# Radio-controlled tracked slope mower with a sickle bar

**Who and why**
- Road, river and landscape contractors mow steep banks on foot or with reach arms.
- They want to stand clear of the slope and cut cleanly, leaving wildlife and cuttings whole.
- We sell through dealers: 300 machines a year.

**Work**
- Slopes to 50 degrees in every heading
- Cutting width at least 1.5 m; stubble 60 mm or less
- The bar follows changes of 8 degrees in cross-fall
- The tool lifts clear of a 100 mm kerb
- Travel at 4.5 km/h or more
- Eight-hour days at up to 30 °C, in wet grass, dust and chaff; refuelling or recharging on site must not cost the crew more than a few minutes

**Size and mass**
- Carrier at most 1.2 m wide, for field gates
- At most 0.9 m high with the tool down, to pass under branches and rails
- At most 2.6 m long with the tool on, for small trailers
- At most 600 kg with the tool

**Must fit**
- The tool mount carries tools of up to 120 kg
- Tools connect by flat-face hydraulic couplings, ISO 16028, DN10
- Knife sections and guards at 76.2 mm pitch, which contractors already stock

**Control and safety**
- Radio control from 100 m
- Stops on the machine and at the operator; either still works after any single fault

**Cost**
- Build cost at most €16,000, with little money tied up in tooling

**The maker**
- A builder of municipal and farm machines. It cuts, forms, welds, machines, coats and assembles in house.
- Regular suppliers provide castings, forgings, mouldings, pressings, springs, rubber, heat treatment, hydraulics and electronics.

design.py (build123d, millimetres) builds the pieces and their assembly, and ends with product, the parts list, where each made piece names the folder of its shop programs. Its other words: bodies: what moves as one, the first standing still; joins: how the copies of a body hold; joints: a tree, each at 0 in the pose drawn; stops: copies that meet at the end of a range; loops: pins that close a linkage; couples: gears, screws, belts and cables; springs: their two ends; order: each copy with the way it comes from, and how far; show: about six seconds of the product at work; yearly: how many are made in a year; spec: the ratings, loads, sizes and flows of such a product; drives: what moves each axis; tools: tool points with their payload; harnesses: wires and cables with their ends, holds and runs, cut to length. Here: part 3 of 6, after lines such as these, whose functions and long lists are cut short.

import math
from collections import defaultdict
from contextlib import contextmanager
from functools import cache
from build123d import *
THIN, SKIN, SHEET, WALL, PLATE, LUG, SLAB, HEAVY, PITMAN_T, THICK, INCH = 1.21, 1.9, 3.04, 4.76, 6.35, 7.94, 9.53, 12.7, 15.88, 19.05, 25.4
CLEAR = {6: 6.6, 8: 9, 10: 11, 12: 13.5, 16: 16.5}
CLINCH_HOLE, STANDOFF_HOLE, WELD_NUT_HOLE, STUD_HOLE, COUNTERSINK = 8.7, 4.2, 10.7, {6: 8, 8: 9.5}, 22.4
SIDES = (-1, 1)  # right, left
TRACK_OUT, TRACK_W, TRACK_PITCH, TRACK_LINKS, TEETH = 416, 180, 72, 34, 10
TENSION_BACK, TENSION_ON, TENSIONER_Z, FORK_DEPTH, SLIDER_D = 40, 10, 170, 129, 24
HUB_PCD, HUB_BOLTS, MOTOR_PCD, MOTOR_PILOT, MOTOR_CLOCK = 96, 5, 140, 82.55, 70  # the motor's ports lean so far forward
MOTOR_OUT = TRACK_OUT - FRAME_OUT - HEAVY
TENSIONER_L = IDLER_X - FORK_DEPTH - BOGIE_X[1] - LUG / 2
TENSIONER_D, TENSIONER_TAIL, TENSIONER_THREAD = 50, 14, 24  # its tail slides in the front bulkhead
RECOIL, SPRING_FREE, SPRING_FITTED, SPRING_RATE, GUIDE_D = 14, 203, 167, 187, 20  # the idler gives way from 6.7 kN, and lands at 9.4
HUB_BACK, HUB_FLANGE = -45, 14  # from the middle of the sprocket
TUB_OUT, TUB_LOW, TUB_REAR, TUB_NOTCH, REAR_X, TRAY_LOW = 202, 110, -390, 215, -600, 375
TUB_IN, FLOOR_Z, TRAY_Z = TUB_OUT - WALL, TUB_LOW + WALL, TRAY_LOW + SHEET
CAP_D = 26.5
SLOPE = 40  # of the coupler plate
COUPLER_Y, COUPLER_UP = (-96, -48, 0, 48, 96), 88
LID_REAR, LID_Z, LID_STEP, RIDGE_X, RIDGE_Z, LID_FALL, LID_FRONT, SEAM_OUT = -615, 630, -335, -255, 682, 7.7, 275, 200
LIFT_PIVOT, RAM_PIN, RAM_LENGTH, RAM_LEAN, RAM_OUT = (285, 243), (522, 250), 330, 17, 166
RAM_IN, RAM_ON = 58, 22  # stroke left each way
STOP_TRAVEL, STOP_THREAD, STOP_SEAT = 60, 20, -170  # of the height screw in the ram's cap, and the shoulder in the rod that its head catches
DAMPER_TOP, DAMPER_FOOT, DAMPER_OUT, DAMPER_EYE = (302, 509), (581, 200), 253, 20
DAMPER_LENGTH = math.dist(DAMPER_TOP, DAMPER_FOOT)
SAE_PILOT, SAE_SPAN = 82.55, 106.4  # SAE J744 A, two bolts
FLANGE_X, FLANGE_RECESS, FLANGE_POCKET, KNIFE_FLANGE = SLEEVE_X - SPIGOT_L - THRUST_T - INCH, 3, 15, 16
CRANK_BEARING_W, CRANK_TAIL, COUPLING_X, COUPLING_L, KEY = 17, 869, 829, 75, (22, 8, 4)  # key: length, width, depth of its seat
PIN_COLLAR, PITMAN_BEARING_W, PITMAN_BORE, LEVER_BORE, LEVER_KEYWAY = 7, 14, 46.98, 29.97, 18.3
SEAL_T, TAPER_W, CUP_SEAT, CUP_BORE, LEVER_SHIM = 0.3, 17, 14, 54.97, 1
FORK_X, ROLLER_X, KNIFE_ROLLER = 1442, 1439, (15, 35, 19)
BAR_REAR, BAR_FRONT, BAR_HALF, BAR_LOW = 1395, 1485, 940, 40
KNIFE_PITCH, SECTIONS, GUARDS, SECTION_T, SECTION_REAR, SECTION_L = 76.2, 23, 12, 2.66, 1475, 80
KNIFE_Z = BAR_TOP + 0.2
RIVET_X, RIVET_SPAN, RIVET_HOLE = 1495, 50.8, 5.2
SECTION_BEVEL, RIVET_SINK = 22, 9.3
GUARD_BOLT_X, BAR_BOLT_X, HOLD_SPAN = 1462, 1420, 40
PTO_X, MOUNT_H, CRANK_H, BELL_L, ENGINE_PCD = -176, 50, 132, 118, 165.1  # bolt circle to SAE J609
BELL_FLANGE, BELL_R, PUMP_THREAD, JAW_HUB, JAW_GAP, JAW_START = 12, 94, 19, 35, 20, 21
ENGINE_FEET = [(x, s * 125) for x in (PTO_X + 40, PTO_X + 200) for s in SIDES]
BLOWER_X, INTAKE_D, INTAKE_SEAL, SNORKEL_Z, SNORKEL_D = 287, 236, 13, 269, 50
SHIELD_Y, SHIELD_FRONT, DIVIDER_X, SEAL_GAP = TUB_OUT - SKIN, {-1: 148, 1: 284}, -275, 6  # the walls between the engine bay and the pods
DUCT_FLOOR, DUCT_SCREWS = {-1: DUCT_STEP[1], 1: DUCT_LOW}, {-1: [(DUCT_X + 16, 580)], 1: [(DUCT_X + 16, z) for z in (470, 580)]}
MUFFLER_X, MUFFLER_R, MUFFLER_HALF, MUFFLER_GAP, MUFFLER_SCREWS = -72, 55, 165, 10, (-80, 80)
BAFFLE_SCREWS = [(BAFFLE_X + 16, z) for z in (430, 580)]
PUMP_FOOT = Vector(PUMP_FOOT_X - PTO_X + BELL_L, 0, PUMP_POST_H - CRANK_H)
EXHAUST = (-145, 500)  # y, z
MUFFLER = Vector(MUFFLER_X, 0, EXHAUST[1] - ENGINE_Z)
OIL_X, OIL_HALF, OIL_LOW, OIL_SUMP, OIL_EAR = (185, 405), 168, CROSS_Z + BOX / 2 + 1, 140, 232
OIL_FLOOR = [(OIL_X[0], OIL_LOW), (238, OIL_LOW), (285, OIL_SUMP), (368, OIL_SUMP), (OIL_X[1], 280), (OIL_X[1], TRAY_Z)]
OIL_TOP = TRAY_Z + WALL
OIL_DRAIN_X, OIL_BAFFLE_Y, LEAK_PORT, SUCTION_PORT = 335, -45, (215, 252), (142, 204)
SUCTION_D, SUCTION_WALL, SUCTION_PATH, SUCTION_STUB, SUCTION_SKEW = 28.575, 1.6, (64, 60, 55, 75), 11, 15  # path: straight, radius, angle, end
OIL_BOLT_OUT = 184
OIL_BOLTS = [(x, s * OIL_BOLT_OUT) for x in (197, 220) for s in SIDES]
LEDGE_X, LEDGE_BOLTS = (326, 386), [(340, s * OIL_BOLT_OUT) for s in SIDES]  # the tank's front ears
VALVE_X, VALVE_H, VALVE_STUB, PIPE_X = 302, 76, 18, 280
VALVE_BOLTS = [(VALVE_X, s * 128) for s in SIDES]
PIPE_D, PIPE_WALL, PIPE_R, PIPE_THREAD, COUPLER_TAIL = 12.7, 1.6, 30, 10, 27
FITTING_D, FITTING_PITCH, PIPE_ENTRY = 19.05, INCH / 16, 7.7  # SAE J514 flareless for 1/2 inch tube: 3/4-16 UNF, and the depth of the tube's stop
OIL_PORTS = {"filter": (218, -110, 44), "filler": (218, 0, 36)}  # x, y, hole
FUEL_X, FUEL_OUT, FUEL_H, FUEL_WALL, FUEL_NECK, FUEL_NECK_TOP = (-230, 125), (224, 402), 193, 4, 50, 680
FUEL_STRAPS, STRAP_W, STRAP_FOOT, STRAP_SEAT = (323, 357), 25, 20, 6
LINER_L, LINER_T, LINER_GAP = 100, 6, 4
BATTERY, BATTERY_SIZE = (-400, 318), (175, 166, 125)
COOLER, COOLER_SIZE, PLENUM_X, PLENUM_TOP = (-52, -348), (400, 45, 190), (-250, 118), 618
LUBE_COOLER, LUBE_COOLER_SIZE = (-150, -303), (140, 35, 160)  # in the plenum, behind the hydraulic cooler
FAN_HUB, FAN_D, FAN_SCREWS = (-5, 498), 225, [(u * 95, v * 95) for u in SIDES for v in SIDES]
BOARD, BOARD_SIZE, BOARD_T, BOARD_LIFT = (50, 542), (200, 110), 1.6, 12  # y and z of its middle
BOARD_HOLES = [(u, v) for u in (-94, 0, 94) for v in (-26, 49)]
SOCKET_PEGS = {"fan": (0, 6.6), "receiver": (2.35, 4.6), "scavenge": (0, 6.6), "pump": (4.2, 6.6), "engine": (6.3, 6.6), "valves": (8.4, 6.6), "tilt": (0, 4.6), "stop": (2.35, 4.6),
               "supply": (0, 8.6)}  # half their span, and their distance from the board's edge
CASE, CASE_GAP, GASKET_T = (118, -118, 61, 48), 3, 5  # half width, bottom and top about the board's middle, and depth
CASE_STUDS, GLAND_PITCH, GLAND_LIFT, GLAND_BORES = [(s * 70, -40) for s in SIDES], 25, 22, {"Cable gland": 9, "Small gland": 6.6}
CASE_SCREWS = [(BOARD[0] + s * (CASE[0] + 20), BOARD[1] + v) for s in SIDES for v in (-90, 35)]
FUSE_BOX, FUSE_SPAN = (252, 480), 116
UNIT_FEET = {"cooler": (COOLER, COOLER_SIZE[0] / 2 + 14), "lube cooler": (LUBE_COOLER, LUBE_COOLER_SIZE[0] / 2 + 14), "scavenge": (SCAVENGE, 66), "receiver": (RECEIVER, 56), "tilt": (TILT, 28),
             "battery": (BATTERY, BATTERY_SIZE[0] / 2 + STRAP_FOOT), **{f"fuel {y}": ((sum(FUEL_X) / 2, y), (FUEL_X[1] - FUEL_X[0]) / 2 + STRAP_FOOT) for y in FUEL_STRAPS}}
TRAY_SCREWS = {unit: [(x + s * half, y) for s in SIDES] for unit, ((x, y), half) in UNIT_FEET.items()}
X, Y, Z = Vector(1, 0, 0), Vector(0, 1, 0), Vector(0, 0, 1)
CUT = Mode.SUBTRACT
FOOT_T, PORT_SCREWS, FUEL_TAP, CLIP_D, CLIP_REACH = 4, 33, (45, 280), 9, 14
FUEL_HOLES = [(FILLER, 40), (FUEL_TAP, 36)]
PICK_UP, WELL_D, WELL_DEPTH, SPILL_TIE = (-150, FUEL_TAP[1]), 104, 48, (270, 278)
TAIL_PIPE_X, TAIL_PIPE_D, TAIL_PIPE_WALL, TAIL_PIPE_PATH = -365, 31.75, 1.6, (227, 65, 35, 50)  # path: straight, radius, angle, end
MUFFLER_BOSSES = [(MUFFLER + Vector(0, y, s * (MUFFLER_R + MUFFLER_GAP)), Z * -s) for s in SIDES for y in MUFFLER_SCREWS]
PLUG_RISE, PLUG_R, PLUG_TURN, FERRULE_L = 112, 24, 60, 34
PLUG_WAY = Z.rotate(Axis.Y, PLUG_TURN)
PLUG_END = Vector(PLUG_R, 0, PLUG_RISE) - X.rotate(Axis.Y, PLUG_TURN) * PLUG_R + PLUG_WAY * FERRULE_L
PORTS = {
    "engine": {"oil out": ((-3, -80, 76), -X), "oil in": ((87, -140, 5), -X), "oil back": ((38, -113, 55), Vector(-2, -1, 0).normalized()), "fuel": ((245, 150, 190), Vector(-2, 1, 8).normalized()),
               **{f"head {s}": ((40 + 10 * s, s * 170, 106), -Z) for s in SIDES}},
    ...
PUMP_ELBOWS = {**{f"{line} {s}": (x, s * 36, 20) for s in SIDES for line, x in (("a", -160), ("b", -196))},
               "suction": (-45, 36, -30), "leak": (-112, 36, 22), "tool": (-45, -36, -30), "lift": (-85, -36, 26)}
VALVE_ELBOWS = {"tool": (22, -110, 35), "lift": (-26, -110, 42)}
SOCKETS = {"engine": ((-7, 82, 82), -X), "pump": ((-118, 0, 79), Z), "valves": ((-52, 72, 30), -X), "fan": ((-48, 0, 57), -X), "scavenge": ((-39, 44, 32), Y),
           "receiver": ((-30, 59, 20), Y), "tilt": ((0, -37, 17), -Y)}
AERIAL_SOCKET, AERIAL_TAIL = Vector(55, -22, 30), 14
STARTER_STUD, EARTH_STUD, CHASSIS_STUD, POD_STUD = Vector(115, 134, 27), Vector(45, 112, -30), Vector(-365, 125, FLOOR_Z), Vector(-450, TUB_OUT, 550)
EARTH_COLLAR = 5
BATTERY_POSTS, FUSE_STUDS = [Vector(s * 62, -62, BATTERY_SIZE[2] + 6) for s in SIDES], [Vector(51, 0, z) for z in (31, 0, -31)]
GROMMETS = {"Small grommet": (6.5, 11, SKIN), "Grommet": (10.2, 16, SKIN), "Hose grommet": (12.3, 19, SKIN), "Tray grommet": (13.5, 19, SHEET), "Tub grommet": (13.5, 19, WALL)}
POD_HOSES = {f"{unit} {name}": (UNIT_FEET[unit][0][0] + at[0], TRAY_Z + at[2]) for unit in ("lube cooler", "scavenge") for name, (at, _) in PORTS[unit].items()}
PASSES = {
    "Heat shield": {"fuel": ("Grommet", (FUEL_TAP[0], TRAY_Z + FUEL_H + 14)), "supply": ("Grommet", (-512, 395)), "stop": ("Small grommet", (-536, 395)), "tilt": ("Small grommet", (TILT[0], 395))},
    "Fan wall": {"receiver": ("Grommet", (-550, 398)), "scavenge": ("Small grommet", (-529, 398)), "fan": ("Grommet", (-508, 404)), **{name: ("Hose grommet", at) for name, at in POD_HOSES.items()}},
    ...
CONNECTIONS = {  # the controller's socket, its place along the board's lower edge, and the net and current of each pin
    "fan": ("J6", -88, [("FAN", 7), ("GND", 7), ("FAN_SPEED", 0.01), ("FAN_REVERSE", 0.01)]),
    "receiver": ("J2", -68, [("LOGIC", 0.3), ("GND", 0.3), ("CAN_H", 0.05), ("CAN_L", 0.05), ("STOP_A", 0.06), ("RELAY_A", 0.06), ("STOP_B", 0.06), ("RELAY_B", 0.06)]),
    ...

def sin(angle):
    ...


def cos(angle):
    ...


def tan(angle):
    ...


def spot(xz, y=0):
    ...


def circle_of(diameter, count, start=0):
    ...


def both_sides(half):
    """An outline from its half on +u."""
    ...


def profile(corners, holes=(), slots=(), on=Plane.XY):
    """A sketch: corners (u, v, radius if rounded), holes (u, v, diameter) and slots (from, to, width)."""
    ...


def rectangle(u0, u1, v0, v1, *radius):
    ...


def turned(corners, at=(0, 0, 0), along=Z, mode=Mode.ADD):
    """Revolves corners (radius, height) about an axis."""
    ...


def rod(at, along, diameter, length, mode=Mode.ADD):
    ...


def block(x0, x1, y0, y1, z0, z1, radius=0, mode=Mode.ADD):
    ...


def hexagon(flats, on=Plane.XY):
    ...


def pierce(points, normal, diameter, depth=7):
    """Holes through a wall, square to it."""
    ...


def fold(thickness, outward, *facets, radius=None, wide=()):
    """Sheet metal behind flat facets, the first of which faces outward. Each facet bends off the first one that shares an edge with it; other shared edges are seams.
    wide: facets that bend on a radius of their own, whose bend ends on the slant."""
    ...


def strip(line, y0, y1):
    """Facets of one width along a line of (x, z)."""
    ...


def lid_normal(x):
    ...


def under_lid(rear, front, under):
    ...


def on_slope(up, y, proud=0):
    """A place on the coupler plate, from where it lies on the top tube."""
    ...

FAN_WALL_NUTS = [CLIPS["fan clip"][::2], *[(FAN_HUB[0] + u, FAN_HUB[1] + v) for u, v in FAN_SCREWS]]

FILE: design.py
def make_oil_tank_shell():
    side = [(OIL_X[0], TRAY_Z), *OIL_FLOOR]
    with BuildPart() as shell:  # back and sides
        fold(SKIN, -X, *strip(side[:2], -OIL_HALF, OIL_HALF), *[[spot(p, s * OIL_HALF) for p in side] for s in SIDES])
        pierce([(OIL_X[0], *SUCTION_PORT)], X, 30.2)
        pierce([spot(LEAK_PORT, OIL_HALF)], Y, 13)
    return shell.part


def make_oil_tank_front():
    half, (x, low), (knee, _) = OIL_HALF - SKIN, *OIL_FLOOR[:2]
    with BuildPart() as front:  # front and floor, with a sump that stays flooded on any slope
        fold(SKIN, -Z, [(u, y, low) for y, u in both_sides([(half - 2, x + SKIN), (half, x + SKIN + 2), (half, knee)])], *strip(OIL_FLOOR[1:], -half, half))
        pierce([(OIL_DRAIN_X, 0, OIL_SUMP)], Z, CLEAR[12])
    return front.part


def make_oil_tank_baffle():
    with BuildPart() as baffle:  # returning oil goes round its front edge to reach the suction pipe
        extrude(profile([(OIL_X[0] + SKIN, OIL_LOW + SKIN), (240, OIL_LOW + SKIN), (287, OIL_SUMP + SKIN), (350, OIL_SUMP + SKIN), (350, 345, 10), (OIL_X[0] + SKIN, 345)], on=Plane.XZ), amount=SKIN)
    return baffle.part


def make_oil_tank_lid():
    x0, x1 = OIL_X[0] - 4, OIL_X[1] + 4
    ear = [(OIL_HALF + 4, LEDGE_X[0]), (TUB_IN - 3, LEDGE_X[0]), (TUB_IN - 3, LEDGE_X[1]), (OIL_HALF + 4, LEDGE_X[1])]
    outline = [(x, y, 5) for y, x in both_sides([(TUB_IN - 3, x0), (TUB_IN - 3, OIL_EAR), (OIL_HALF + 4, OIL_EAR), *ear, (OIL_HALF + 4, x1)])]
    holes = [*OIL_PORTS.values(), *[(*p, CLEAR[6]) for p in OIL_BOLTS + LEDGE_BOLTS]]
    with BuildPart() as lid:
        extrude(profile(outline, holes), amount=WALL)
    return lid.part


def make_tank_ledge():
    half = TUB_IN - OIL_BOLT_OUT
    with BuildPart() as ledge:  # welded from below to the tub's wall, under a front ear of the lid
        extrude(profile(rectangle(*LEDGE_X, -half, half), [(LEDGE_BOLTS[0][0], 0, 6)]), amount=-LUG)
    return ledge.part

def make_bent_pipe(diameter, wall, straight, radius, angle, end):
    with BuildPart() as pipe:  # starts along x and bends toward z
        with BuildLine(Plane.XZ):
            run = Line((0, 0), (straight, 0))
            bend = JernArc(run @ 1, run % 1, radius, angle)
            Line(bend @ 1, bend @ 1 + bend % 1 * end)
        with BuildSketch(Plane.YZ):
            Circle(diameter / 2)
            Circle(diameter / 2 - wall, mode=CUT)
        sweep()
    return pipe.part


def make_suction_pipe():
    return make_bent_pipe(SUCTION_D, SUCTION_WALL, *SUCTION_PATH)


def coupler_pipe_path():
    """From its stop in the valve block's stub up to that in the tail of a coupler."""
    tail, setback = on_slope(COUPLER_UP, 0, -COUPLER_TAIL), PIPE_R * tan(SLOPE / 2)
    run = (tail.X - PIPE_X) / sin(SLOPE)
    return tail.Z - run * cos(SLOPE) - OIL_TOP - VALVE_H - VALVE_STUB - setback + PIPE_ENTRY, PIPE_R, SLOPE, run - setback + PIPE_ENTRY


def make_coupler_pipe():
    return make_bent_pipe(PIPE_D, PIPE_WALL, *coupler_pipe_path())


def fuel_tank_body(inset=0):
    near, far, floor = FUEL_STRAPS[0] - STRAP_W / 2 - inset * tan(22.5), FUEL_STRAPS[1] + STRAP_W / 2 + inset * tan(22.5), FUEL_H - STRAP_SEAT - inset
    with BuildPart() as body:
        block(FUEL_X[0] + inset, FUEL_X[1] - inset, FUEL_OUT[0] + inset, FUEL_OUT[1] - inset, inset, FUEL_H - inset, 24 - inset)
        extrude(profile([(near, floor), (far, floor), (far + 9, floor + 9), (near - 9, floor + 9)], on=Plane.YZ), amount=300, both=True, mode=CUT)  # the straps lie here
    return body.part


def make_fuel_tank():
    with BuildPart() as tank:
        add(fuel_tank_body())
        add(fuel_tank_body(FUEL_WALL), mode=CUT)
        for place, diameter in FUEL_HOLES:
            pierce([(*place, FUEL_H)], Z, diameter)
    return tank.part


def make_strap(length, height):
    half = length / 2 + LINER_GAP + SKIN
    line = both_sides([(length / 2 + STRAP_FOOT + 10, SKIN), (half, SKIN), (half, height + LINER_GAP + SKIN)])
    with BuildPart() as strap:
        fold(SKIN, Z, *strip(line, -STRAP_W / 2, STRAP_W / 2))
        pierce([(s * (length / 2 + STRAP_FOOT), 0, 0) for s in SIDES], Z, CLEAR[6])
    return strap.part


def make_fuel_strap():
    return make_strap(FUEL_X[1] - FUEL_X[0], FUEL_H - STRAP_SEAT)


def make_battery_strap():
    return make_strap(BATTERY_SIZE[0], BATTERY_SIZE[2])


def make_battery_tray():
    half, out, lip = BATTERY_SIZE[0] / 2 + STRAP_FOOT, BATTERY_SIZE[1] / 2 + LINER_GAP + SKIN, LINER_L / 2 + 10
    with BuildPart() as tray:
        fold(SKIN, -Z, [(x, y, 0) for y, x in both_sides([(out, -half - 10), (out, -lip), (out, lip), (out, half + 10)])],
             *[[spot(p, s * out) for p in rectangle(-lip, lip, 0, 34)] for s in SIDES])
        pierce([(s * half, 0, 0) for s in SIDES], Z, CLEAR[6])
    return tray.part


def make_tail_pipe():
    return make_bent_pipe(TAIL_PIPE_D, TAIL_PIPE_WALL, *TAIL_PIPE_PATH)


def make_controller_board():
    w, h = BOARD_SIZE
    pegs = [(CONNECTIONS[name][1] + u, inset - h / 2, 3) for name, (half, inset) in SOCKET_PEGS.items() for u in {-half, half}]
    with BuildPart() as board:
        extrude(profile(rectangle(-w / 2, w / 2, -h / 2, h / 2), [(*p, 3.2) for p in BOARD_HOLES] + pegs), amount=BOARD_T)
    return board.part


def gland_place(name):
    return (list(CONNECTIONS).index(name) - (len(CONNECTIONS) - 1) / 2) * GLAND_PITCH, CASE[1], GLAND_LIFT


def make_controller_case():
    half, low, top, depth = CASE
    corners = rectangle(-half, half, low, top)
    with BuildPart() as case:  # its corners are welded tight
        fold(SKIN, -Z, [(*p, 0) for p in corners], *[[(*a, 0), (*b, 0), (*b, depth), (*a, depth)] for a, b in zip(corners, corners[1:] + corners[:1])])
        pierce([(*p, 0) for p in BOARD_HOLES], Z, STANDOFF_HOLE)
        pierce([gland_place(name) for name in CONNECTIONS], Y, 16.2)
    return case.part


def make_controller_cover():
    rim = 7
    half, low, top, depth = CASE[0] + rim, CASE[1] - rim, CASE[2] + rim, CASE[3] + CASE_GAP + SKIN
    with BuildPart() as cover:  # when its feet seat on the rear wall, the gasket is pressed on the rim of the case
        fold(SKIN, Z, [(*p, depth) for p in both_sides([(CASE[0], low), (half, low), (half, top), (CASE[0], top)])],
             *[[(u, edge, v) for u, v in both_sides([(CASE[0], depth), (CASE[0], depth - 16)])] for edge in (low, top)],
             *[facet for s in SIDES for facet in strip([(s * half, depth), (s * half, SKIN), (s * (half + 23), SKIN)], low, top)])
        pierce([(y - BOARD[0], z - BOARD[1], 0) for y, z in CASE_SCREWS], Z, CLEAR[6])
    return cover.part


# ---------------------------------------------------------------- bought units

def port(at, out, size=22):
    """A hose union that ends at this place."""
    extrude(hexagon(size, Plane(at, z_dir=out)), amount=-14)


def pipe_seat(mouth, inward):
    """The 24 degree cone, tube stop and passage of a SAE J514 flareless fitting."""
    r, bore = PIPE_D / 2 + 0.1, PIPE_D / 2 - PIPE_WALL
    turned([(0, 0), (r + 5 * tan(12), 0), (r, 5), (r, PIPE_ENTRY), (bore, PIPE_ENTRY), (bore, 2 * PIPE_ENTRY), (0, 2 * PIPE_ENTRY)], mouth, inward, CUT)


def elbow(root, at, out, diameter):
    """A swept tube from a unit's body to the union that ends at this place."""
    end = Vector(at) - out * 13
    corner = end - out * 1.5 * diameter
    with BuildPart() as tube:
        with BuildLine():
            FilletPolyline(root, corner, end, radius=diameter)
        with BuildSketch(Plane(root, z_dir=corner - Vector(root))):
            Circle(diameter / 2)
        sweep()
    add(tube.part)


def feet(unit, width):
    half = UNIT_FEET[unit][1]
    extrude(profile(rectangle(-half - 9, half + 9, -width / 2, width / 2, 5), [(s * half, 0, CLEAR[6]) for s in SIDES]), amount=FOOT_T)


def socket(at, out, width):
    """A sealed receptacle whose mouth lies at this place."""
    extrude(profile(rectangle(-width / 2, width / 2, -11, 11, 3), on=Plane(at, z_dir=out)), amount=-18)


def make_engine():
    with BuildPart() as engine:  # origin on the crank axis in the PTO face
        block(10, 226, -105, 105, -122, 95, 22)
        turned([(0, -4), (55, -4), (55, 0), (BELL_R, 0), (BELL_R, 24), (0, 24)], along=X)
        extrude(profile(rectangle(18, 222, -146, 146, 16), [(x - PTO_X, y, CLEAR[10]) for x, y in ENGINE_FEET], on=Plane.XY.offset(-CRANK_H)), amount=14)
        for s in SIDES:  # finned cylinders at 90 degrees, rocker covers and headers
            bank = Plane((115 + 10 * s, 0, 0), x_dir=X, z_dir=(0, s, 1))
            extrude(profile(rectangle(-42, 42, -40, 40, 14), on=bank), amount=232)
            for k in range(5):
                extrude(profile(rectangle(-58, 58, -54, 54), on=bank.offset(140 + 13 * k)), amount=5)
            rod((90, s * 135, 165), -X, 30, 165)
            rod((225, s * 134, -10), -X, 68, 125)  # starter on the left, oil filter on the right
        extrude(profile(both_sides([(140, -142, 120), (150, 30, 60), (182, 140, 30), (110, 215, 30)]), on=Plane.YZ.offset(BLOWER_X)), amount=-62)  # blower housing
        turned([(0, 286), (112, 286), (96, 316, 10), (0, 316)], along=X)  # screen and emergency pull start
        block(95, 190, -35, 35, 90, 240)
        block(55, 265, -115, 115, 232, 306, 20)  # air cleaner
        rod((BLOWER_X, 0, SNORKEL_Z), -X, SNORKEL_D + 14, 45)  # its snorkel
        rod((BLOWER_X, 0, SNORKEL_Z), -X, SNORKEL_D, 60, CUT)
        turned([(0, -MUFFLER_HALF), (MUFFLER_R, -MUFFLER_HALF, 12), (MUFFLER_R, MUFFLER_HALF, 12), (0, MUFFLER_HALF)], MUFFLER, Y)
        for at, inward in MUFFLER_BOSSES:
            rod(at, inward, 18, MUFFLER_GAP + 2)
            rod(at, inward, 6, 12, CUT)
        rod(MUFFLER + Y * EXHAUST[0], -X, TAIL_PIPE_D, PTO_X + MUFFLER_X - TAIL_PIPE_X)
        for at, out in PORTS["engine"].values():
            port(at, out, 17)
        for s in SIDES:  # drains of the rocker covers, where oil gathers on a slope
            elbow((85 + 10 * s, s * 170, 134), *PORTS["engine"][f"head {s}"], 10)
        socket(*SOCKETS["engine"], 24)
        rod(STARTER_STUD, -Z, 20, 8)
        rod(EARTH_STUD - Y * 8, Y, 20, 8)
        rod((-4, 0, 0), X, 35.1, 60, CUT)
        rod((30, 0, 0), X, 50.4, 30.2, CUT)
        for y, z in circle_of(ENGINE_PCD, 4, 45):
            rod((0, y, z), X, 10, 21, CUT)
    return engine.part


def keyed_shaft(corners, key_from, key_to, key_width, key_top):
    """A shaft along z with its key on +x."""
    turned(corners)
    block(0, key_top, -key_width / 2, key_width / 2, key_from, key_to)


def make_engine_shaft():
    with BuildPart() as shaft:  # 1 inch with a 1/4 inch key, SAE J609
        keyed_shaft([(0, -60.1), (25, -60.1), (25, -30.1), (17.5, -30.1), (17.5, 8), (12.7, 8), (12.7, 73), (11.7, 74), (0, 74)], JAW_START, JAW_START + JAW_HUB, 6.35, 15.5)
    return shaft.part


def make_pump_coupling():
    length = 2 * JAW_HUB + JAW_GAP
    with BuildPart() as coupling:  # the engine's shaft ends inside the spider
        turned([(0, 0), (32.5, 0, 2), (32.5, JAW_HUB), (30.5, JAW_HUB), (30.5, JAW_HUB + JAW_GAP), (32.5, JAW_HUB + JAW_GAP), (32.5, length, 2), (0, length)])
        rod((0, 0, JAW_HUB), Z, 30, JAW_GAP, CUT)
        for z, bore, key, top in ((0, 25.4, 6.35, 15.8), (length - JAW_HUB, 15.88, 4, 10)):
            rod((0, 0, z), Z, bore + 0.02, JAW_HUB, CUT)
            block(0, top, -key / 2, key / 2, z, z + JAW_HUB, mode=CUT)
    return coupling.part


def make_knife_coupling():
    with BuildPart() as coupling:
        turned([(12.51, 0), (20, 0, 1), (20, COUPLING_L, 1), (12.51, COUPLING_L)])
        block(0, 15.8, -KEY[1] / 2, KEY[1] / 2, 0, COUPLING_L, mode=CUT)
    return coupling.part


def make_pump_stack():
    with BuildPart() as pump:  # origin in its flange face
        extrude(profile(both_sides([(22, -50, 20), (68, -14, 10), (68, 14, 10), (22, 50, 20)]), [(s * SAE_SPAN / 2, 0, CLEAR[10]) for s in SIDES], on=Plane.YZ), amount=-14)
        rod((0, 0, 0), X, SAE_PILOT, 6)
        block(-215, -13, -42, 42, -55, 62, 8)  # two piston pumps
        block(-262, -200, -40, 40, -48, 48, 10)  # tool pump
        block(-296, -250, -36, 36, -40, 40, 10)  # lift pump
        for x in (-70, -165):  # stroking valves with their coils
            block(x - 20, x + 20, -24, 24, 55, 98, 3)
            rod((x, -68, 80), Y, 33, 136)
        rod(PUMP_FOOT, Z, 50, 5)
        rod(PUMP_FOOT, Z, 10, 31, CUT)
        socket(*SOCKETS["pump"], 24)
        for name, (at, out) in PORTS["pump"].items():
            port(at, out, 36 if name == "suction" else 22)
            if name in PUMP_ELBOWS:
                elbow(PUMP_ELBOWS[name], at, out, 28 if name == "suction" else 14)
        rod((6, 0, 0), -X, 22.1, 40, CUT)
        rod((-20, 0, 0), -X, 34.4, 20.2, CUT)
    return pump.part


def make_pump_shaft():
    with BuildPart() as shaft:  # 5/8 inch with a 5/32 inch key, SAE J744 16-1
        keyed_shaft([(0, -40.1), (17, -40.1), (17, -20.1), (11, -20.1), (11, 6.5), (7.94, 6.5), (7.94, 31), (7, 32), (0, 32)], 9, 29, 4, 9.7)
    return shaft.part


def make_engine_mount():
    with BuildPart() as mount:
        turned([(5, 0), (25, 0), (25, 3), (22, MOUNT_H / 2, 40), (25, MOUNT_H - 3), (25, MOUNT_H), (5, MOUNT_H), (5, MOUNT_H + 28), (0, MOUNT_H + 28), (0, 13), (5, 13)])
    return mount.part


def make_travel_motor():
    with BuildPart() as motor:  # z points out from its flange face, x up
        extrude(profile(rectangle(-63, 63, -63, 63, 14), [(*p, 12) for p in circle_of(MOTOR_PCD, 4, 45)]), amount=-16)
        turned([(0, -218), (44, -218, 6), (44, -150), (49, -150), (49, -120), (44, -120), (44, -95), (52, -95, 4), (52, -15), (MOTOR_PILOT / 2, -15), (MOTOR_PILOT / 2, 9), (36, 12), (34, 35), (0, 35)])
        for name, (at, out) in PORTS["travel"].items():
            port(at, out, 17 if name == "brake" else 22)
        rod((0, 0, 35), -Z, 40.1, 80, CUT)
        rod((0, 0, -30), -Z, 60.4, 30.2, CUT)
    return motor.part


def make_travel_shaft():
    seat = TRACK_OUT + HUB_BACK - MOTOR_OUT
    with BuildPart() as shaft:
        keyed_shaft([(0, -60.1), (30, -60.1), (30, -30.1), (20, -30.1), (20, seat), (16, seat), (16, seat + 52), (15, seat + 53), (6, seat + 53), (6, seat + 25), (0, seat + 25)], seat + 4, seat + 24, 10, 19)
        block(8, 19, -5, 5, seat + 20, seat + 49)
    return shaft.part


def make_tensioner_barrel():
    r, floor = TENSIONER_D / 2, TENSIONER_THREAD - TENSIONER_TAIL
    with BuildPart() as barrel:
        turned([(8, -TENSIONER_TAIL), (r, -TENSIONER_TAIL, 1), (r, 109, 2), (12.55, 109), (12.55, 100), (16, 100), (16, 30), (0, 30), (0, floor), (8, floor)])
        rod((r - 3, 0, 29), X, 9, 15)  # grease valve, behind a window of the track frame
    return barrel.part


def make_tensioner_rod():
    piston = 30 + TENSION_BACK
    with BuildPart() as ram:
        turned([(0, piston), (15.95, piston), (15.95, piston + 20), (12.5, piston + 20), (12.5, TENSIONER_L), (6, TENSIONER_L), (6, TENSIONER_L - 24), (0, TENSIONER_L - 24)])
    return ram.part


def make_recoil_spring():
    return make_ring(25.5, 49.5, SPRING_FITTED)


def make_ram_barrel():
    with BuildPart() as barrel:  # origin between its trunnions
        turned([(0, 60), (23, 60, 4), (23, -238, 3), (0, -238)])
        block(-25, 25, -25.5, 25.5, -17, 17, 4)
        rod((0, -34, 0), Y, 20, 68)
        for at, out in PORTS["ram"].values():
            port(at, out, 17)
        rod((0, 0, 60), -Z, 16, STOP_THREAD, CUT)
        rod((0, 0, 60 - STOP_THREAD), -Z, 22, 150, CUT)
        rod((0, 0, -238), Z, 20.1, 60, CUT)
        rod((0, 0, -180 - RAM_ON), Z, 40, 25 + RAM_ON + RAM_IN, CUT)
    return barrel.part


def eye(z, bore, outside, width):
    rod((0, -width / 2, z), Y, outside, width)
    rod((0, -width, z), Y, bore, 2 * width, CUT)


def make_ram_rod():
    with BuildPart() as ram:
        turned([(0, -155), (19.95, -155), (19.95, -180), (10, -180), (10, 14 - RAM_LENGTH), (0, 14 - RAM_LENGTH)])
        eye(-RAM_LENGTH, 20.1, 40, 30)
        rod((0, 0, -155), -Z, 8.4, 20, CUT)
        rod((0, 0, STOP_SEAT), -Z, 13, RAM_ON + RAM_IN + 10, CUT)
    return ram.part


def make_ram_stop():
    head, collar = STOP_SEAT - RAM_ON, 60 - STOP_THREAD - STOP_TRAVEL
    with BuildPart() as stop:  # its head in the hollow rod ends the stroke: screwed out, it holds the bar higher
        turned([(0, head - 8), (6.25, head - 8), (6.25, head), (4, head), (4, collar - 5), (10, collar - 5), (10, collar), (8, collar),
                (8, 60), (20, 60), (20, 72), (15, 76), (15, 112), (10, 126), (10, 146), (5, 146), (5, 160), (0, 160)])
    return stop.part


def lobed_grip(diameter, z0, z1, lobes):
    turned([(0, z0), (diameter / 2, z0, 2), (diameter / 2, z1, 3), (0, z1)])
    for p in circle_of(1.12 * diameter, lobes):
        rod((*p, z0), Z, 0.28 * diameter, z1 - z0, CUT)


def make_ram_knob():
    with BuildPart() as knob:
        lobed_grip(48, 146, 168, 7)
        rod((0, 0, 146), Z, 10, 16, CUT)
    return knob.part


def make_lid_knob():
    with BuildPart() as knob:
        lobed_grip(32, 10, 21, 7)
        turned([(0, -12), (3, -12), (3, 0), (7, 0), (7, 11), (0, 11)])
    return knob.part


def make_damper_tube():
    with BuildPart() as tube:  # origin in its upper eye
        turned([(0, -10), (9, -10), (9, -34), (24, -36, 5), (24, -250), (15.05, -250), (15.05, -235), (20, -235), (20, -120), (0, -120)])
        eye(0, 16.1, 36, DAMPER_EYE - 0.5)
    return tube.part


def make_damper_rod():
    with BuildPart() as plunger:
        turned([(0, -195), (19.95, -195), (19.95, -215), (15, -215), (15, 40 - DAMPER_LENGTH, 4), (8, 34 - DAMPER_LENGTH), (8, 10 - DAMPER_LENGTH), (0, 10 - DAMPER_LENGTH)])
        eye(-DAMPER_LENGTH, 16.1, 36, DAMPER_EYE - 0.5)
    return plunger.part


def make_knife_motor():
    with BuildPart() as motor:  # origin in its flange face
        extrude(profile(both_sides([(22, -48, 20), (65, -12, 10), (65, 12, 10), (22, 48, 20)]), [(*p, CLEAR[12]) for p in circle_of(SAE_SPAN, 2)], on=Plane.YZ), amount=-KNIFE_FLANGE)
        turned([(0, -130), (45.5, -130, 8), (45.5, -85), (42, -85), (42, -10), (SAE_PILOT / 2, -10), (SAE_PILOT / 2, 5.5), (SAE_PILOT / 2 - 0.8, 6.3), (0, 6.3)], along=X)
        block(-96, -2, -46, 46, 30, 132, 5)  # relief manifold
        for x in (-68, -24):
            port((x, -59, 95), -Y, 24)
        for at, out in PORTS["knife"].values():
            port(at, out)
        rod((8, 0, 0), -X, 28.6, 40, CUT)
        rod((-20, 0, 0), -X, 40.4, 20.2, CUT)
    return motor.part


def make_knife_motor_shaft():
    with BuildPart() as shaft:  # 25 with a key 8 x 7 x 32
        keyed_shaft([(0, -40.1), (20, -40.1), (20, -20.1), (14.25, -20.1), (14.25, 15), (12.5, 15), (12.5, 53), (11.5, 54), (0, 54)], 19, 51, 8, 15.5)
    return shaft.part


def make_knife_roller():
    bore, outside, width = KNIFE_ROLLER
    with BuildPart() as roller:
        turned([(bore / 2, 0), (13.5, 0), (13.5, 0.5), (outside / 2, 0.5, 0.6), (outside / 2, width - 0.5, 0.6), (13.5, width - 0.5), (13.5, width), (bore / 2, width)])
    return roller.part


def make_twin_guard():
    ledger, gap = KNIFE_Z - 0.1 - BAR_LOW, SECTION_T + 1.2
    back, groove = BAR_FRONT - GUARD_BOLT_X, RIVET_X + 10 - GUARD_BOLT_X
    flank = [(-15, 0), (-15, -7), (16, -7), (30, -11), (80, -8), (136, ledger + 2), (136, ledger + 5), (100, ledger + 12), (68, ledger + 9), (68, ledger + gap), (96, ledger + gap), (96, ledger),
             (groove, ledger), (groove, -1), (back, -1), (back, 0)]
    with BuildPart() as finger:
        extrude(profile(flank, on=Plane.XZ), amount=17, both=True)
        extrude(profile([(x, y) for y, x in both_sides([(14, -15), (16, groove), (9, 96), (1.5, 136)])], [(0, 0, CLEAR[10])]), amount=30, both=True, mode=Mode.INTERSECT)
        with Locations(*[(x, s * (16 - 7 * (x - groove) / (96 - groove)), ledger - 1) for x in range(56, 95, 3) for s in SIDES]):  # serrated ledger edges hold wet stems
            Box(1.6, 1.6, 4, rotation=(0, 0, 45), mode=CUT)
    with BuildPart() as guard:  # origin between its bolts, on the underside of the bar
        with GridLocations(0, KNIFE_PITCH, 1, 2):
            add(finger.part)
        block(groove, groove + 10, 2 - KNIFE_PITCH, KNIFE_PITCH - 2, 0, ledger - 1)
    return guard.part


def make_coupler():
    with BuildPart() as coupler:  # ISO 16028
        turned([(0, -COUPLER_TAIL), (FITTING_D / 2, -COUPLER_TAIL), (FITTING_D / 2, 0), (14, 0), (14, 30), (17, 32), (17, 44), (15.5, 46), (15.5, 54), (17, 56), (17, 66), (0, 66)])
        extrude(hexagon(30), amount=14)
        pipe_seat((0, 0, -COUPLER_TAIL), Z)
    return coupler.part


def make_coupler_plug():
    with BuildPart() as plug:  # with its swept elbow and ferrule
        turned([(0, 66), (12, 66), (12, 100), (8, 104), (8, PLUG_RISE), (0, PLUG_RISE)])
        extrude(hexagon(27, Plane.XY.offset(78)), amount=14)
        with BuildSketch(Plane.XY.offset(PLUG_RISE)):
            Circle(8)
        revolve(axis=Axis((PLUG_R, 0, PLUG_RISE), Y), revolution_arc=PLUG_TURN)
        rod(PLUG_END, -PLUG_WAY, 25, FERRULE_L)
    return plug.part


def make_coupler_cap():
    with BuildPart() as cap:
        turned([(0, 66), (16, 66), (16, 76, 3), (0, 76)])
    return cap.part


def make_valve_block():
    with BuildPart() as valves:  # raise, lower, float, tool and auxiliary valves
        block(-35, 35, -116, 116, 0, VALVE_H)
        extrude(profile(rectangle(-16, 16, -140, 140, 6), [(0, y, STUD_HOLE[8]) for _, y in VALVE_BOLTS]), amount=8)
        for y in COUPLER_Y:
            rod((17, y, VALVE_H), Z, 32, 40)
            rod((PIPE_X - VALVE_X, y, VALVE_H), Z, FITTING_D, VALVE_STUB)
            pipe_seat((PIPE_X - VALVE_X, y, VALVE_H + VALVE_STUB), -Z)
        socket(*SOCKETS["valves"], 30)
        for name, (at, out) in PORTS["valves"].items():
            port(at, out, 17)
            if name in VALVE_ELBOWS:
                elbow(VALVE_ELBOWS[name], at, out, 12)
    return valves.part


def make_pipe_nut():
    with BuildPart() as nut:
        hex_head(22.2, 18)
        rod((0, 0, 0), Z, FITTING_D, PIPE_THREAD, CUT)
        rod((0, 0, 0), Z, PIPE_D, 18, CUT)
    return nut.part


def tank_flange(name, depth):
    extrude(profile(rectangle(-25, 25, -PORT_SCREWS - 8, PORT_SCREWS + 8, 18), [(0, s * PORT_SCREWS, STUD_HOLE[6]) for s in SIDES]), amount=6)
    rod((0, 0, 0), -Z, OIL_PORTS[name][2] - 1, depth)


def make_return_filter():
    at, out = PORTS["filter"]["in"]
    with BuildPart() as housing:
        tank_flange("filter", 150)
        turned([(0, 1), (24, 1), (24, 66, 5), (0, 66)])
        port(at, out, 27)
        rod(at, -out, 20, 30)
    return housing.part


def make_filler_breather():
    with BuildPart() as filler:  # its riser keeps the cap above the oil at 50 degrees
        tank_flange("filler", 20)
        turned([(0, 1), (17, 1), (17, 130), (23, 130), (23, 170, 5), (0, 170)])
    return filler.part


def make_weld_union():
    at, out = PORTS["leak"]["in"]
    with BuildPart() as fitting:
        block(-13, 11, 0, 25, -11, 11)
        port(at, out, 22)
        rod((0, 0, 0), Y, 12, 20, CUT)
    return fitting.part


def make_suction_union():
    with BuildPart() as fitting:
        port(*PORTS["suction"]["out"], 36)
    return fitting.part


def make_cooler(unit, size):
    length, thick, height = size
    with BuildPart() as cooler:
        feet(unit, thick)
        block(-length / 2, length / 2, -thick / 2, thick / 2, 1, height)
        with Locations(*[(0, s * thick / 2, z) for s in SIDES for z in range(40, height - 20, 15)]):  # tubes and fins
            Box(length - 60, 6, 9, mode=CUT)
        for at, out in PORTS[unit].values():
            port(at, out)
    return cooler.part


def make_hydraulic_cooler():
    return make_cooler("cooler", COOLER_SIZE)


def make_engine_oil_cooler():
    return make_cooler("lube cooler", LUBE_COOLER_SIZE)


def make_fan_shroud():
    r = FAN_D / 2
    with BuildPart() as shroud:
        extrude(profile(rectangle(-r - 5, r + 5, -r - 5, r + 5, 20), [(0, 0, FAN_D), *[(*p, CLEAR[6]) for p in FAN_SCREWS]]), amount=FOOT_T)
        turned(rectangle(r, r + 4, 1, 44))
        for ring in range(14, int(r), 11):  # finger guard
            turned(rectangle(ring - 1, ring + 1, 0, 3))
        for low, top in ((0, FOOT_T), (39, 45)):
            block(-r - 2, r + 2, -4, 4, low, top)
            block(-4, 4, -r - 2, r + 2, low, top)
        turned([(4.05, 34), (34, 34), (34, 68, 5), (0, 68), (0, 58.1), (12, 58.1), (12, 45.9), (4.05, 45.9)])
        rod((0, 0, 34), Z, 8.1, 13, CUT)
        socket(*SOCKETS["fan"], 20)
    return shroud.part


def make_fan_impeller():
    with BuildPart() as impeller:
        turned([(0, 8), (36, 8), (36, 32), (4, 32), (4, 46), (11.5, 46), (11.5, 58), (0, 58)])
        with Locations((0, 0, 20)), PolarLocations(68, 7):
            Box(80, 30, 2, rotation=(35, 0, 0))
    return impeller.part


def make_scavenge_pump():
    with BuildPart() as pump:
        feet("scavenge", 50)
        block(-54, 54, -28, 28, 1, 62, 14)
        socket(*SOCKETS["scavenge"], 16)
        for at, out in PORTS["scavenge"].values():
            port(at, out, 17)
    return pump.part


def make_filler_neck():
    top = FUEL_NECK_TOP - TRAY_Z - FUEL_H
    with BuildPart() as neck:
        turned([(17, -6), (20, -6), (20, 0), (29, 0), (29, 5), (FUEL_NECK / 2, 9), (FUEL_NECK / 2, top), (21, top), (21, 12), (17, 4)])
    return neck.part


def make_fuel_cap():
    with BuildPart() as cap:
        turned([(FUEL_NECK / 2, -20), (33, -20), (33, 8, 4), (0, 8), (0, 0), (FUEL_NECK / 2, 0)])
        for p in circle_of(70, 12):
            rod((*p, -20), Z, 8, 28, CUT)
    return cap.part


def make_fuel_outlet():
    with BuildPart() as outlet:
        turned([(0, -20), (3, -20), (3, -6), (18, -6), (18, 0), (24, 0), (24, 4), (8, 4), (8, 22), (0, 22)])
        rod((0, 0, 14), -Y, 8, 30)
    return outlet.part


def make_fuel_pick_up():
    at, out = PORTS["pick-up"]["out"]
    with BuildPart() as weight:  # slides on its limp hose to wherever the fuel lies
        block(-14, 8, -9, 9, 0, 18, 5)
        rod(at, -out, 6, 9)
    return weight.part


def make_spill_collar():
    r, neck, (at, out) = WELL_D / 2, FUEL_NECK / 2 - 0.75, PORTS["well"]["drain"]
    with BuildPart() as collar:  # a well under the cover's hole: it catches what runs over, and drains it under the machine
        turned([(neck, -WELL_DEPTH), (r, -WELL_DEPTH), (r, 10), (r - 3, 10), (r - 3, 3 - WELL_DEPTH), (neck + 4, 3 - WELL_DEPTH), (neck + 4, 12 - WELL_DEPTH), (neck, 12 - WELL_DEPTH)])
        split(bisect_by=Plane((0, 0, 0), z_dir=-lid_normal(0)))
        rod(at, -out, 11, 17)
        rod(at, -out, 7.5, 21, CUT)
    return collar.part


def make_exhaust_clamp():
    with BuildPart() as clamp:
        turned(rectangle(TAIL_PIPE_D / 2, TAIL_PIPE_D / 2 + 1.5, -30, 30))
        for s in SIDES:
            rod((TAIL_PIPE_D / 2 + 6, -18, s * 15), Y, 11, 36)
    return clamp.part


def make_battery():
    length, width, height = BATTERY_SIZE
    with BuildPart() as battery:
        block(-length / 2, length / 2, -width / 2, width / 2, 0, height, 5)
        for post in BATTERY_POSTS:
            rod(post, -Z, 18, 7)
    return battery.part


def make_fuse_box():
    with BuildPart() as box:  # origin on the rear wall; the isolator's key points out through it
        extrude(profile(rectangle(-14, 14, -FUSE_SPAN / 2 - 9, FUSE_SPAN / 2 + 9, 5), [(0, s * FUSE_SPAN / 2, CLEAR[6]) for s in SIDES], on=Plane.YZ), amount=FOOT_T)
        block(0, 45, -28, 28, -46, 46, 4)
        rod((1, 0, 0), -X, 30, 14)
        block(-32, -12, -4, 4, -14, 14, 2)
        for stud in FUSE_STUDS:
            rod(stud, -X, 18, 7)
    return box.part


def make_receiver():
    with BuildPart() as receiver:
        feet("receiver", 60)
        block(-45, 45, -42, 42, 1, 48, 6)
        rod(AERIAL_SOCKET, -X, 8, 11)
        socket(*SOCKETS["receiver"], 24)
    return receiver.part


def make_aerial():
    with BuildPart() as aerial:  # outside the steel body, which is its ground plane
        turned([(0, -AERIAL_TAIL), (8, -AERIAL_TAIL), (8, 0), (24, 0), (22, 18, 8), (0, 18)])
    return aerial.part


def make_tilt_sensor():
    with BuildPart() as sensor:
        feet("tilt", 40)
        block(-18, 18, -20, 20, 1, 30, 3)
        socket(*SOCKETS["tilt"], 20)
    return sensor.part


def make_stop_body():
    with BuildPart() as body:
        turned([(0, -13), (11, -13), (11, 0), (14.75, 0), (14.75, 11, 1.2), (9.17, 11), (9.17, 5), (0, 5)])
    return body.part


def make_stop_head():
    with BuildPart() as head:
        turned([(0, 10.2), (9.02, 10.2), (9.02, 20), (20, 20, 1.5), (20, 39, 9.5), (0, 39)])
        with BuildSketch(Plane.XY.offset(39)):  # arrows that show the way to turn
            for angle in (0, 120, 240):
                SlotArc(CenterArc((0, 0), 7.6, angle, 60), 1.4)
                with Locations(Pos(7.6 * cos(angle), 7.6 * sin(angle)) * Rot(0, 0, angle + 30)):
                    RegularPolygon(2.8, 3)
        extrude(amount=-0.7, mode=CUT)
    return head.part


def make_stop_nut():
    with BuildPart() as nut:
        turned(rectangle(11, 14.5, -8, -2))
        pierce([(*p, -5) for p in circle_of(29, 12)], Z, 2.9)
    return nut.part


def make_stop_contacts():
    with BuildPart() as contacts:  # coupling and two NC blocks
        extrude(profile(rectangle(-14.75, 14.75, -14.75, 14.75, 2), on=Plane.XY.offset(-19)), amount=6)
        with Locations((0, 0, -33)), GridLocations(10, 0, 2, 1):
            Box(9.7, 38, 28)
        with Locations((0, 0, -39)), GridLocations(10, 38, 2, 2):
            Box(4.5, 12, 4.5, mode=CUT)  # wire entries
        with GridLocations(10, 28, 2, 2):  # sunk terminal screws
            rod((0, 0, -47), Z, 6.5, 3, CUT)
            rod((0, 0, -46), Z, 5.5, 2.4)
            block(-2.75, 2.75, -0.5, 0.5, -46.8, -45.2, mode=CUT)
    return contacts.part


def make_cable_clip():
    with BuildPart() as clip:  # origin under its screw; the cable runs along x
        turned(rectangle(CLIP_D / 2, CLIP_D / 2 + 2, -6, 6), (0, CLIP_REACH, CLIP_D / 2 + 2), X)
        extrude(profile(rectangle(-6, 6, -7, CLIP_REACH), [(0, 0, CLEAR[6])]), amount=1.6)
    return clip.part


def make_grommet(bore, hole, sheet):
    r = hole / 2
    with BuildPart() as grommet:
        turned([(bore / 2, -2.5), (r, -2.5), (r + 1.2, 0), (r, 0), (r, sheet), (r + 3, sheet), (r + 3, sheet + 2.5, 1.5), (bore / 2, sheet + 2.5)])
    return grommet.part

def make_edge_seal(edge):
    """Grips the top edge of a wall; its bulb is drawn at its free height."""
    band = lambda low, top: profile([*[(x, z + top) for x, z in edge], *[(x, z + low) for x, z in reversed(edge)]], on=Plane.XZ)
    with BuildPart() as seal:
        extrude(band(-5, SEAL_GAP - 0.3), amount=3.5, both=True)
        extrude(band(-6, 0), amount=SKIN / 2 - 0.1, both=True, mode=CUT)
    return seal.part


def make_wall_seal(side):
    return make_edge_seal(under_lid(REAR_X + 42, min(SHIELD_FRONT[side], LID_FRONT - 5), SEAL_GAP))


def make_cable_gland(bore):
    with BuildPart() as gland:
        hex_head(19, 16)
        turned([(0, -8), (8, -8), (8, 16), (9, 16), (9, 22, 3), (0, 22)])
        rod((0, 0, -8), Z, bore, 30, CUT)
    return gland.part


def make_gland_nut():
    with BuildPart() as nut:
        hex_head(19, 3)
        rod((0, 0, 0), Z, 16, 3, CUT)
    return nut.part


def make_case_gasket():
    half, low, top, _ = CASE
    with BuildPart() as gasket:  # at its free thickness
        extrude(profile(rectangle(-half - 2, half + 2, low - 2, top + 2, 4)), amount=-GASKET_T)
        extrude(profile(rectangle(8 - half, half - 8, low + 8, top - 8, 4)), amount=-GASKET_T, mode=CUT)
    return gasket.part


def make_strap_liner():
    with BuildPart() as liner:  # at its free thickness
        block(-LINER_L / 2, LINER_L / 2, -STRAP_W / 2, STRAP_W / 2, -LINER_T, 0)
    return liner.part


def make_cap():
    r = CAP_D / 2
    with BuildPart() as cap:
        turned([(0, 2), (r + 1, 2, 1), (r + 1, 0), (r - 1.2, 0), (r - 1.2, -5.5), (r - 2.8, -5.5), (r - 2.8, 0), (0, 0)])
        for z in (-5, -2.8):  # ribs 0.8 over the bore, drawn as squeezed
            turned(rectangle(r - 1.5, r + 0.04, z, z + 0.9))
    return cap.part


# ---------------------------------------------------------------- standard parts

HEXAGON = {6: (10, 4, 5.2, 7), 8: (13, 5.3, 6.8, 9.2), 10: (16, 6.4, 8.4, 11.4), 12: (18, 7.5, 10.8, 14.4), 16: (24, 10, 14.8, 19.6), 20: (30, 12.5, 18, 24)}  # flats, head, nut, lock nut


def shank(size, length, top=0):
    turned([(0, top), (size / 2, top), (size / 2, top + 0.6 - length), (size / 2 - 0.6, top - length), (0, top - length)])


def hex_head(flats, height):
    extrude(hexagon(flats), amount=height)
    turned([(0, 0), (0.6 * flats, 0), (0.6 * flats, height - 0.07 * flats), (0.48 * flats, height), (0, height)], mode=Mode.INTERSECT)


def make_bolt(size, length):
    with BuildPart() as bolt:
        hex_head(*HEXAGON[size][:2])
        shank(size, length)
    return bolt.part


def make_roll_screw():
    with BuildPart() as screw:  # closes the grease chamber between the roll bushes
        hex_head(*HEXAGON[16][:2])
        shank(16, 16)
    return screw.part


def make_grease_nipple():
    with BuildPart() as nipple:
        hex_head(7, 3)
        turned([(0, 3), (2.8, 3), (2.2, 6), (3.25, 7.5), (2, 10.5), (0, 10.5)])
        shank(6, 5.5)
    return nipple.part


def make_drain_plug():
    with BuildPart() as plug:
        hex_head(15, 10)
        rod((0, 0, 0), Z, 24, 3)
        shank(12, 16)
    return plug.part


def make_guard_screw():
    with BuildPart() as screw:
        turned([(0, 0), (COUNTERSINK / 2, 0), (0, -COUNTERSINK / 2)])
        shank(10, 35)
        extrude(hexagon(6), amount=-4, mode=CUT)
    return screw.part


def make_weld_stud(size, length):
    with BuildPart() as stud:
        turned([(0, 0), (STUD_HOLE[size] / 2 - 0.25, 0), (STUD_HOLE[size] / 2 - 0.25, 1), (size / 2, 1), (size / 2, length - 0.6), (size / 2 - 0.6, length), (0, length)])
    return stud.part


def make_earth_stud():
    with BuildPart() as stud:  # the top of its collar is kept bare for the lead's eye
        turned([(0, 0), (11, 0), (11, EARTH_COLLAR), (3, EARTH_COLLAR), (3, EARTH_COLLAR + 15.4), (2.4, EARTH_COLLAR + 16), (0, EARTH_COLLAR + 16)])
    return stud.part


def make_weld_nut():
    with BuildPart() as nut:
        hex_head(14, 5.7)
        rod((0, 0, 0), -Z, 10.5, 0.8)
        rod((0, 0, -0.8), Z, 8, 6.5, CUT)
    return nut.part


def make_hood_bolt():
    with BuildPart() as bolt:
        hex_head(10, 6.6)
        turned([(0, 0), (9, 0), (9, 1.2), (5, 2.4), (0, 2.4)])
        shank(6, 12)
    return bolt.part


def make_button_screw(size, length):
    with BuildPart() as screw:
        turned([(0, 0), (0.875 * size, 0), (0.875 * size, 0.08 * size), (0.65 * size, 0.42 * size, 0.5 * size), (0.37 * size, 0.55 * size), (0, 0.55 * size)])
        extrude(hexagon({6: 4, 8: 5}[size], Plane.XY.offset(0.2 * size)), amount=size, mode=CUT)
        shank(size, length)
    return screw.part


def make_cap_screw(size, length):
    head, key = {3: (5.5, 2.5), 8: (13, 6), 10: (16, 8), 12: (18, 10)}[size]
    with BuildPart() as screw:
        rod((0, 0, 0), Z, head, size)
        extrude(hexagon(key, Plane.XY.offset(0.45 * size)), amount=size, mode=CUT)
        shank(size, length)
    return screw.part


def make_shoulder_screw(shoulder, length, size, thread):
    with BuildPart() as screw:  # z = 0 is the end of its shoulder
        turned([(0, 0), (shoulder / 2 - 0.02, 0), (shoulder / 2 - 0.02, length), (0.75 * shoulder, length), (0.75 * shoulder, length + 0.7 * shoulder, 1), (0, length + 0.7 * shoulder)])
        extrude(hexagon(shoulder / 2, Plane.XY.offset(length + 4)), amount=shoulder, mode=CUT)
        shank(size, thread)
    return screw.part


def make_lock_nut(size):
    flats, _, height, whole = HEXAGON[size]
    with BuildPart() as nut:
        hex_head(flats, height)
        turned([(0, height), (0.47 * flats, height), (0.4 * flats, whole), (0, whole)])
        rod((0, 0, 0), Z, size, whole, CUT)
    return nut.part


def make_bulkhead_nut():
    with BuildPart() as nut:
        hex_head(25.4, 8)
        rod((0, 0, 0), Z, FITTING_D, 8, CUT)
    return nut.part


def make_ring(bore, outside, width):
    with BuildPart() as ring:
        turned(rectangle(bore / 2, outside / 2, 0, width))
    return ring.part


def make_pitman_bearing(radius, track):
    middle = PITMAN_BEARING_W / 2
    with BuildPart() as ring:
        turned([(radius, 0), (track, 0), (track, middle - 4), (track + 6, middle - 3), (track + 6, middle + 3), (track, middle + 4), (track, PITMAN_BEARING_W), (radius, PITMAN_BEARING_W)])
    return ring.part


def make_clinch_nut():
    with BuildPart() as nut:
        turned([(3, -0.9), (CLINCH_HOLE / 2, -0.9), (CLINCH_HOLE / 2, 0), (5.5, 0), (5.5, 4), (3, 4)])
    return nut.part


def make_rivet(grip):
    with BuildPart() as rivet:  # put in from below; set, its shank swells in the hole and just fills the section's countersink
        turned([(0, 0), (RIVET_SINK / 2, 0), (RIVET_HOLE / 2, (RIVET_HOLE - RIVET_SINK) / 2), (RIVET_HOLE / 2, -grip), (4.35, -grip), (3, -grip - 3, 3), (0, -grip - 3)])
    return rivet.part


def make_circlip(groove, thickness, width, lug, gap):
    inner, across = groove / 2, gap / 2 + 2
    with BuildPart() as clip:  # DIN 471
        with BuildSketch() as flat:
            with Locations((0, 0.2 * width)):
                Circle(inner + 0.8 * width)
            with Locations(*[(s * across, -0.6 * inner) for s in SIDES]):
                Rectangle(4, inner + lug, align=(Align.CENTER, Align.MAX))
            Circle(inner + lug, mode=Mode.INTERSECT)
            Circle(inner, mode=CUT)
            Rectangle(gap, inner + 2 * lug, align=(Align.CENTER, Align.MAX), mode=CUT)
            fillet(flat.vertices(), 0.15 * width)
            with Locations(*[(s * across, -math.sqrt((inner + lug - 2) ** 2 - across ** 2)) for s in SIDES]):
                Circle(1, mode=CUT)
        extrude(amount=thickness)
    return clip.part


def make_key():
    with BuildPart() as key:
        with BuildSketch():
            SlotOverall(*KEY[:2])
        extrude(amount=7)
    return key.part


def make_taper_cup():
    with BuildPart() as cup:
        turned([(23, 0), (27.5, 0), (27.5, 13), (26, 13)])
    return cup.part


def make_taper_seal():
    with BuildPart() as seal:  # clamped behind the cone; its edge runs on the cup
        turned([(15.05, 17), (21, 17), (26.5, 15), (26.5, 13), (26.5 + SEAL_T, 13), (26.5 + SEAL_T, 15.2), (21, 17 + SEAL_T), (15.05, 17 + SEAL_T)])
    return seal.part


def make_taper_cone():
    with BuildPart() as cone:
        turned([(15, 0), (22.97, 0), (25.97, 13), (20, 14), (20, 17), (15, 17)])
    return cone.part


# ---------------------------------------------------------------- where each copy goes, in the order of assembly

PLACES, BODIES, JOINS, BENCHES = defaultdict(list), defaultdict(list, frame=[]), [], [[]]
JOINTS, STOPS, LOOPS, COUPLES, SPRINGS, DRIVES, UNITS, HOLDS = [], [], [], [], [], [], {}, {}
HAND, FROM_THE_BAY = {-1: "Right", 1: "Left"}, (X * -200, Z * 350)


def facing(at, z_dir, x_dir=None):
    return Plane(at, x_dir=x_dir, z_dir=z_dir).location


def copy_of(piece, body, place):
    PLACES[piece].append(place)
    BODIES[body].append(f"{piece}-{len(PLACES[piece])}")
    return BODIES[body][-1]


def step(copies, way=None, travel=60, **how):
    BENCHES[-1].append({"put": copies, **({"from": list(way), "travel": travel} if way is not None else {}), **how})
    return copies


def put(piece, body, place, way=None, travel=60, path=None, **joins):
    """One copy; joins name what it is welded, pressed or clamped to."""
    name, = step([copy_of(piece, body, place)], way, travel, **({"path": path} if path else {}))
    JOINS.extend([name, other, kind] for kind, others in joins.items() for other in others)
    return name


def fasten(piece, body, points, out, travel=35, then=()):
    """Screws or nuts; then is their further way out, where they sit under something."""
    copies = [copy_of(piece, body, facing(p, out)) for p in points]
    return step(copies, path=[list(move) for move in (out * travel, *then)]) if then else step(copies, out, travel)


def clinch(sheet, points, out, piece="Clinch nut"):
    JOINS.extend([nut, sheet, "press"] for nut in fasten(piece, "frame", points, out, 14))


def weld_on(sheet, piece, points, out):
    JOINS.extend([fastener, sheet, "weld"] for fastener in fasten(piece, "frame", points, out, 14))


@contextmanager
def bench(name, way=None, travel=60, **how):
    """What is put together aside, and then goes in as one."""
    BENCHES.append([])
    yield
    steps = BENCHES.pop()
    BENCHES[-1].append({"group": name, "steps": steps})
    step(["@" + name], way, travel, **how)


def joint(name, kind, on, at, axis, **more):
    JOINTS.append({"name": name, "type": kind, "on": on, "moves": name, "at": list(at), "axis": list(axis), **more})


def unit(name, piece, place, way=None, travel=60, **joins):
    UNITS[name] = put(piece, "frame", place, way, travel, **joins), place
    return UNITS[name][0]


def fit_grommets(wall, face):
    """face: a plane on the wall, with the sheet ahead of it."""
    for name, (grommet, place) in PASSES[wall].items():
        at = face.from_local_coords(place)
        copy = put(grommet, "frame", facing(at, face.z_dir), face.z_dir, 12, snap=[f"{wall}-1"])
        HOLDS[f"{name} grommet"] = {"by": copy, "at": list(at + face.z_dir * GROMMETS[grommet][2] / 2), "along": list(face.z_dir)}


def weld_bay_wall(s, onto):
    piece = "Heat shield" if s > 0 else "Fan wall"
    with bench(piece.lower(), path=[[0, -40 * s, 0], [46, 0, 0.5], [0, 0, 320]]):
        wall = put(piece, "frame", Pos(0, s * (SHIELD_Y + SKIN / 2), 0), weld=onto)
        clinch(wall, [spot(p, s * TUB_OUT) for p in BAFFLE_SCREWS + DUCT_SCREWS[s]], Y * s)
        if s < 0:
            clinch(wall, [spot(p, -SHIELD_Y) for p in FAN_WALL_NUTS], Y)
    return wall
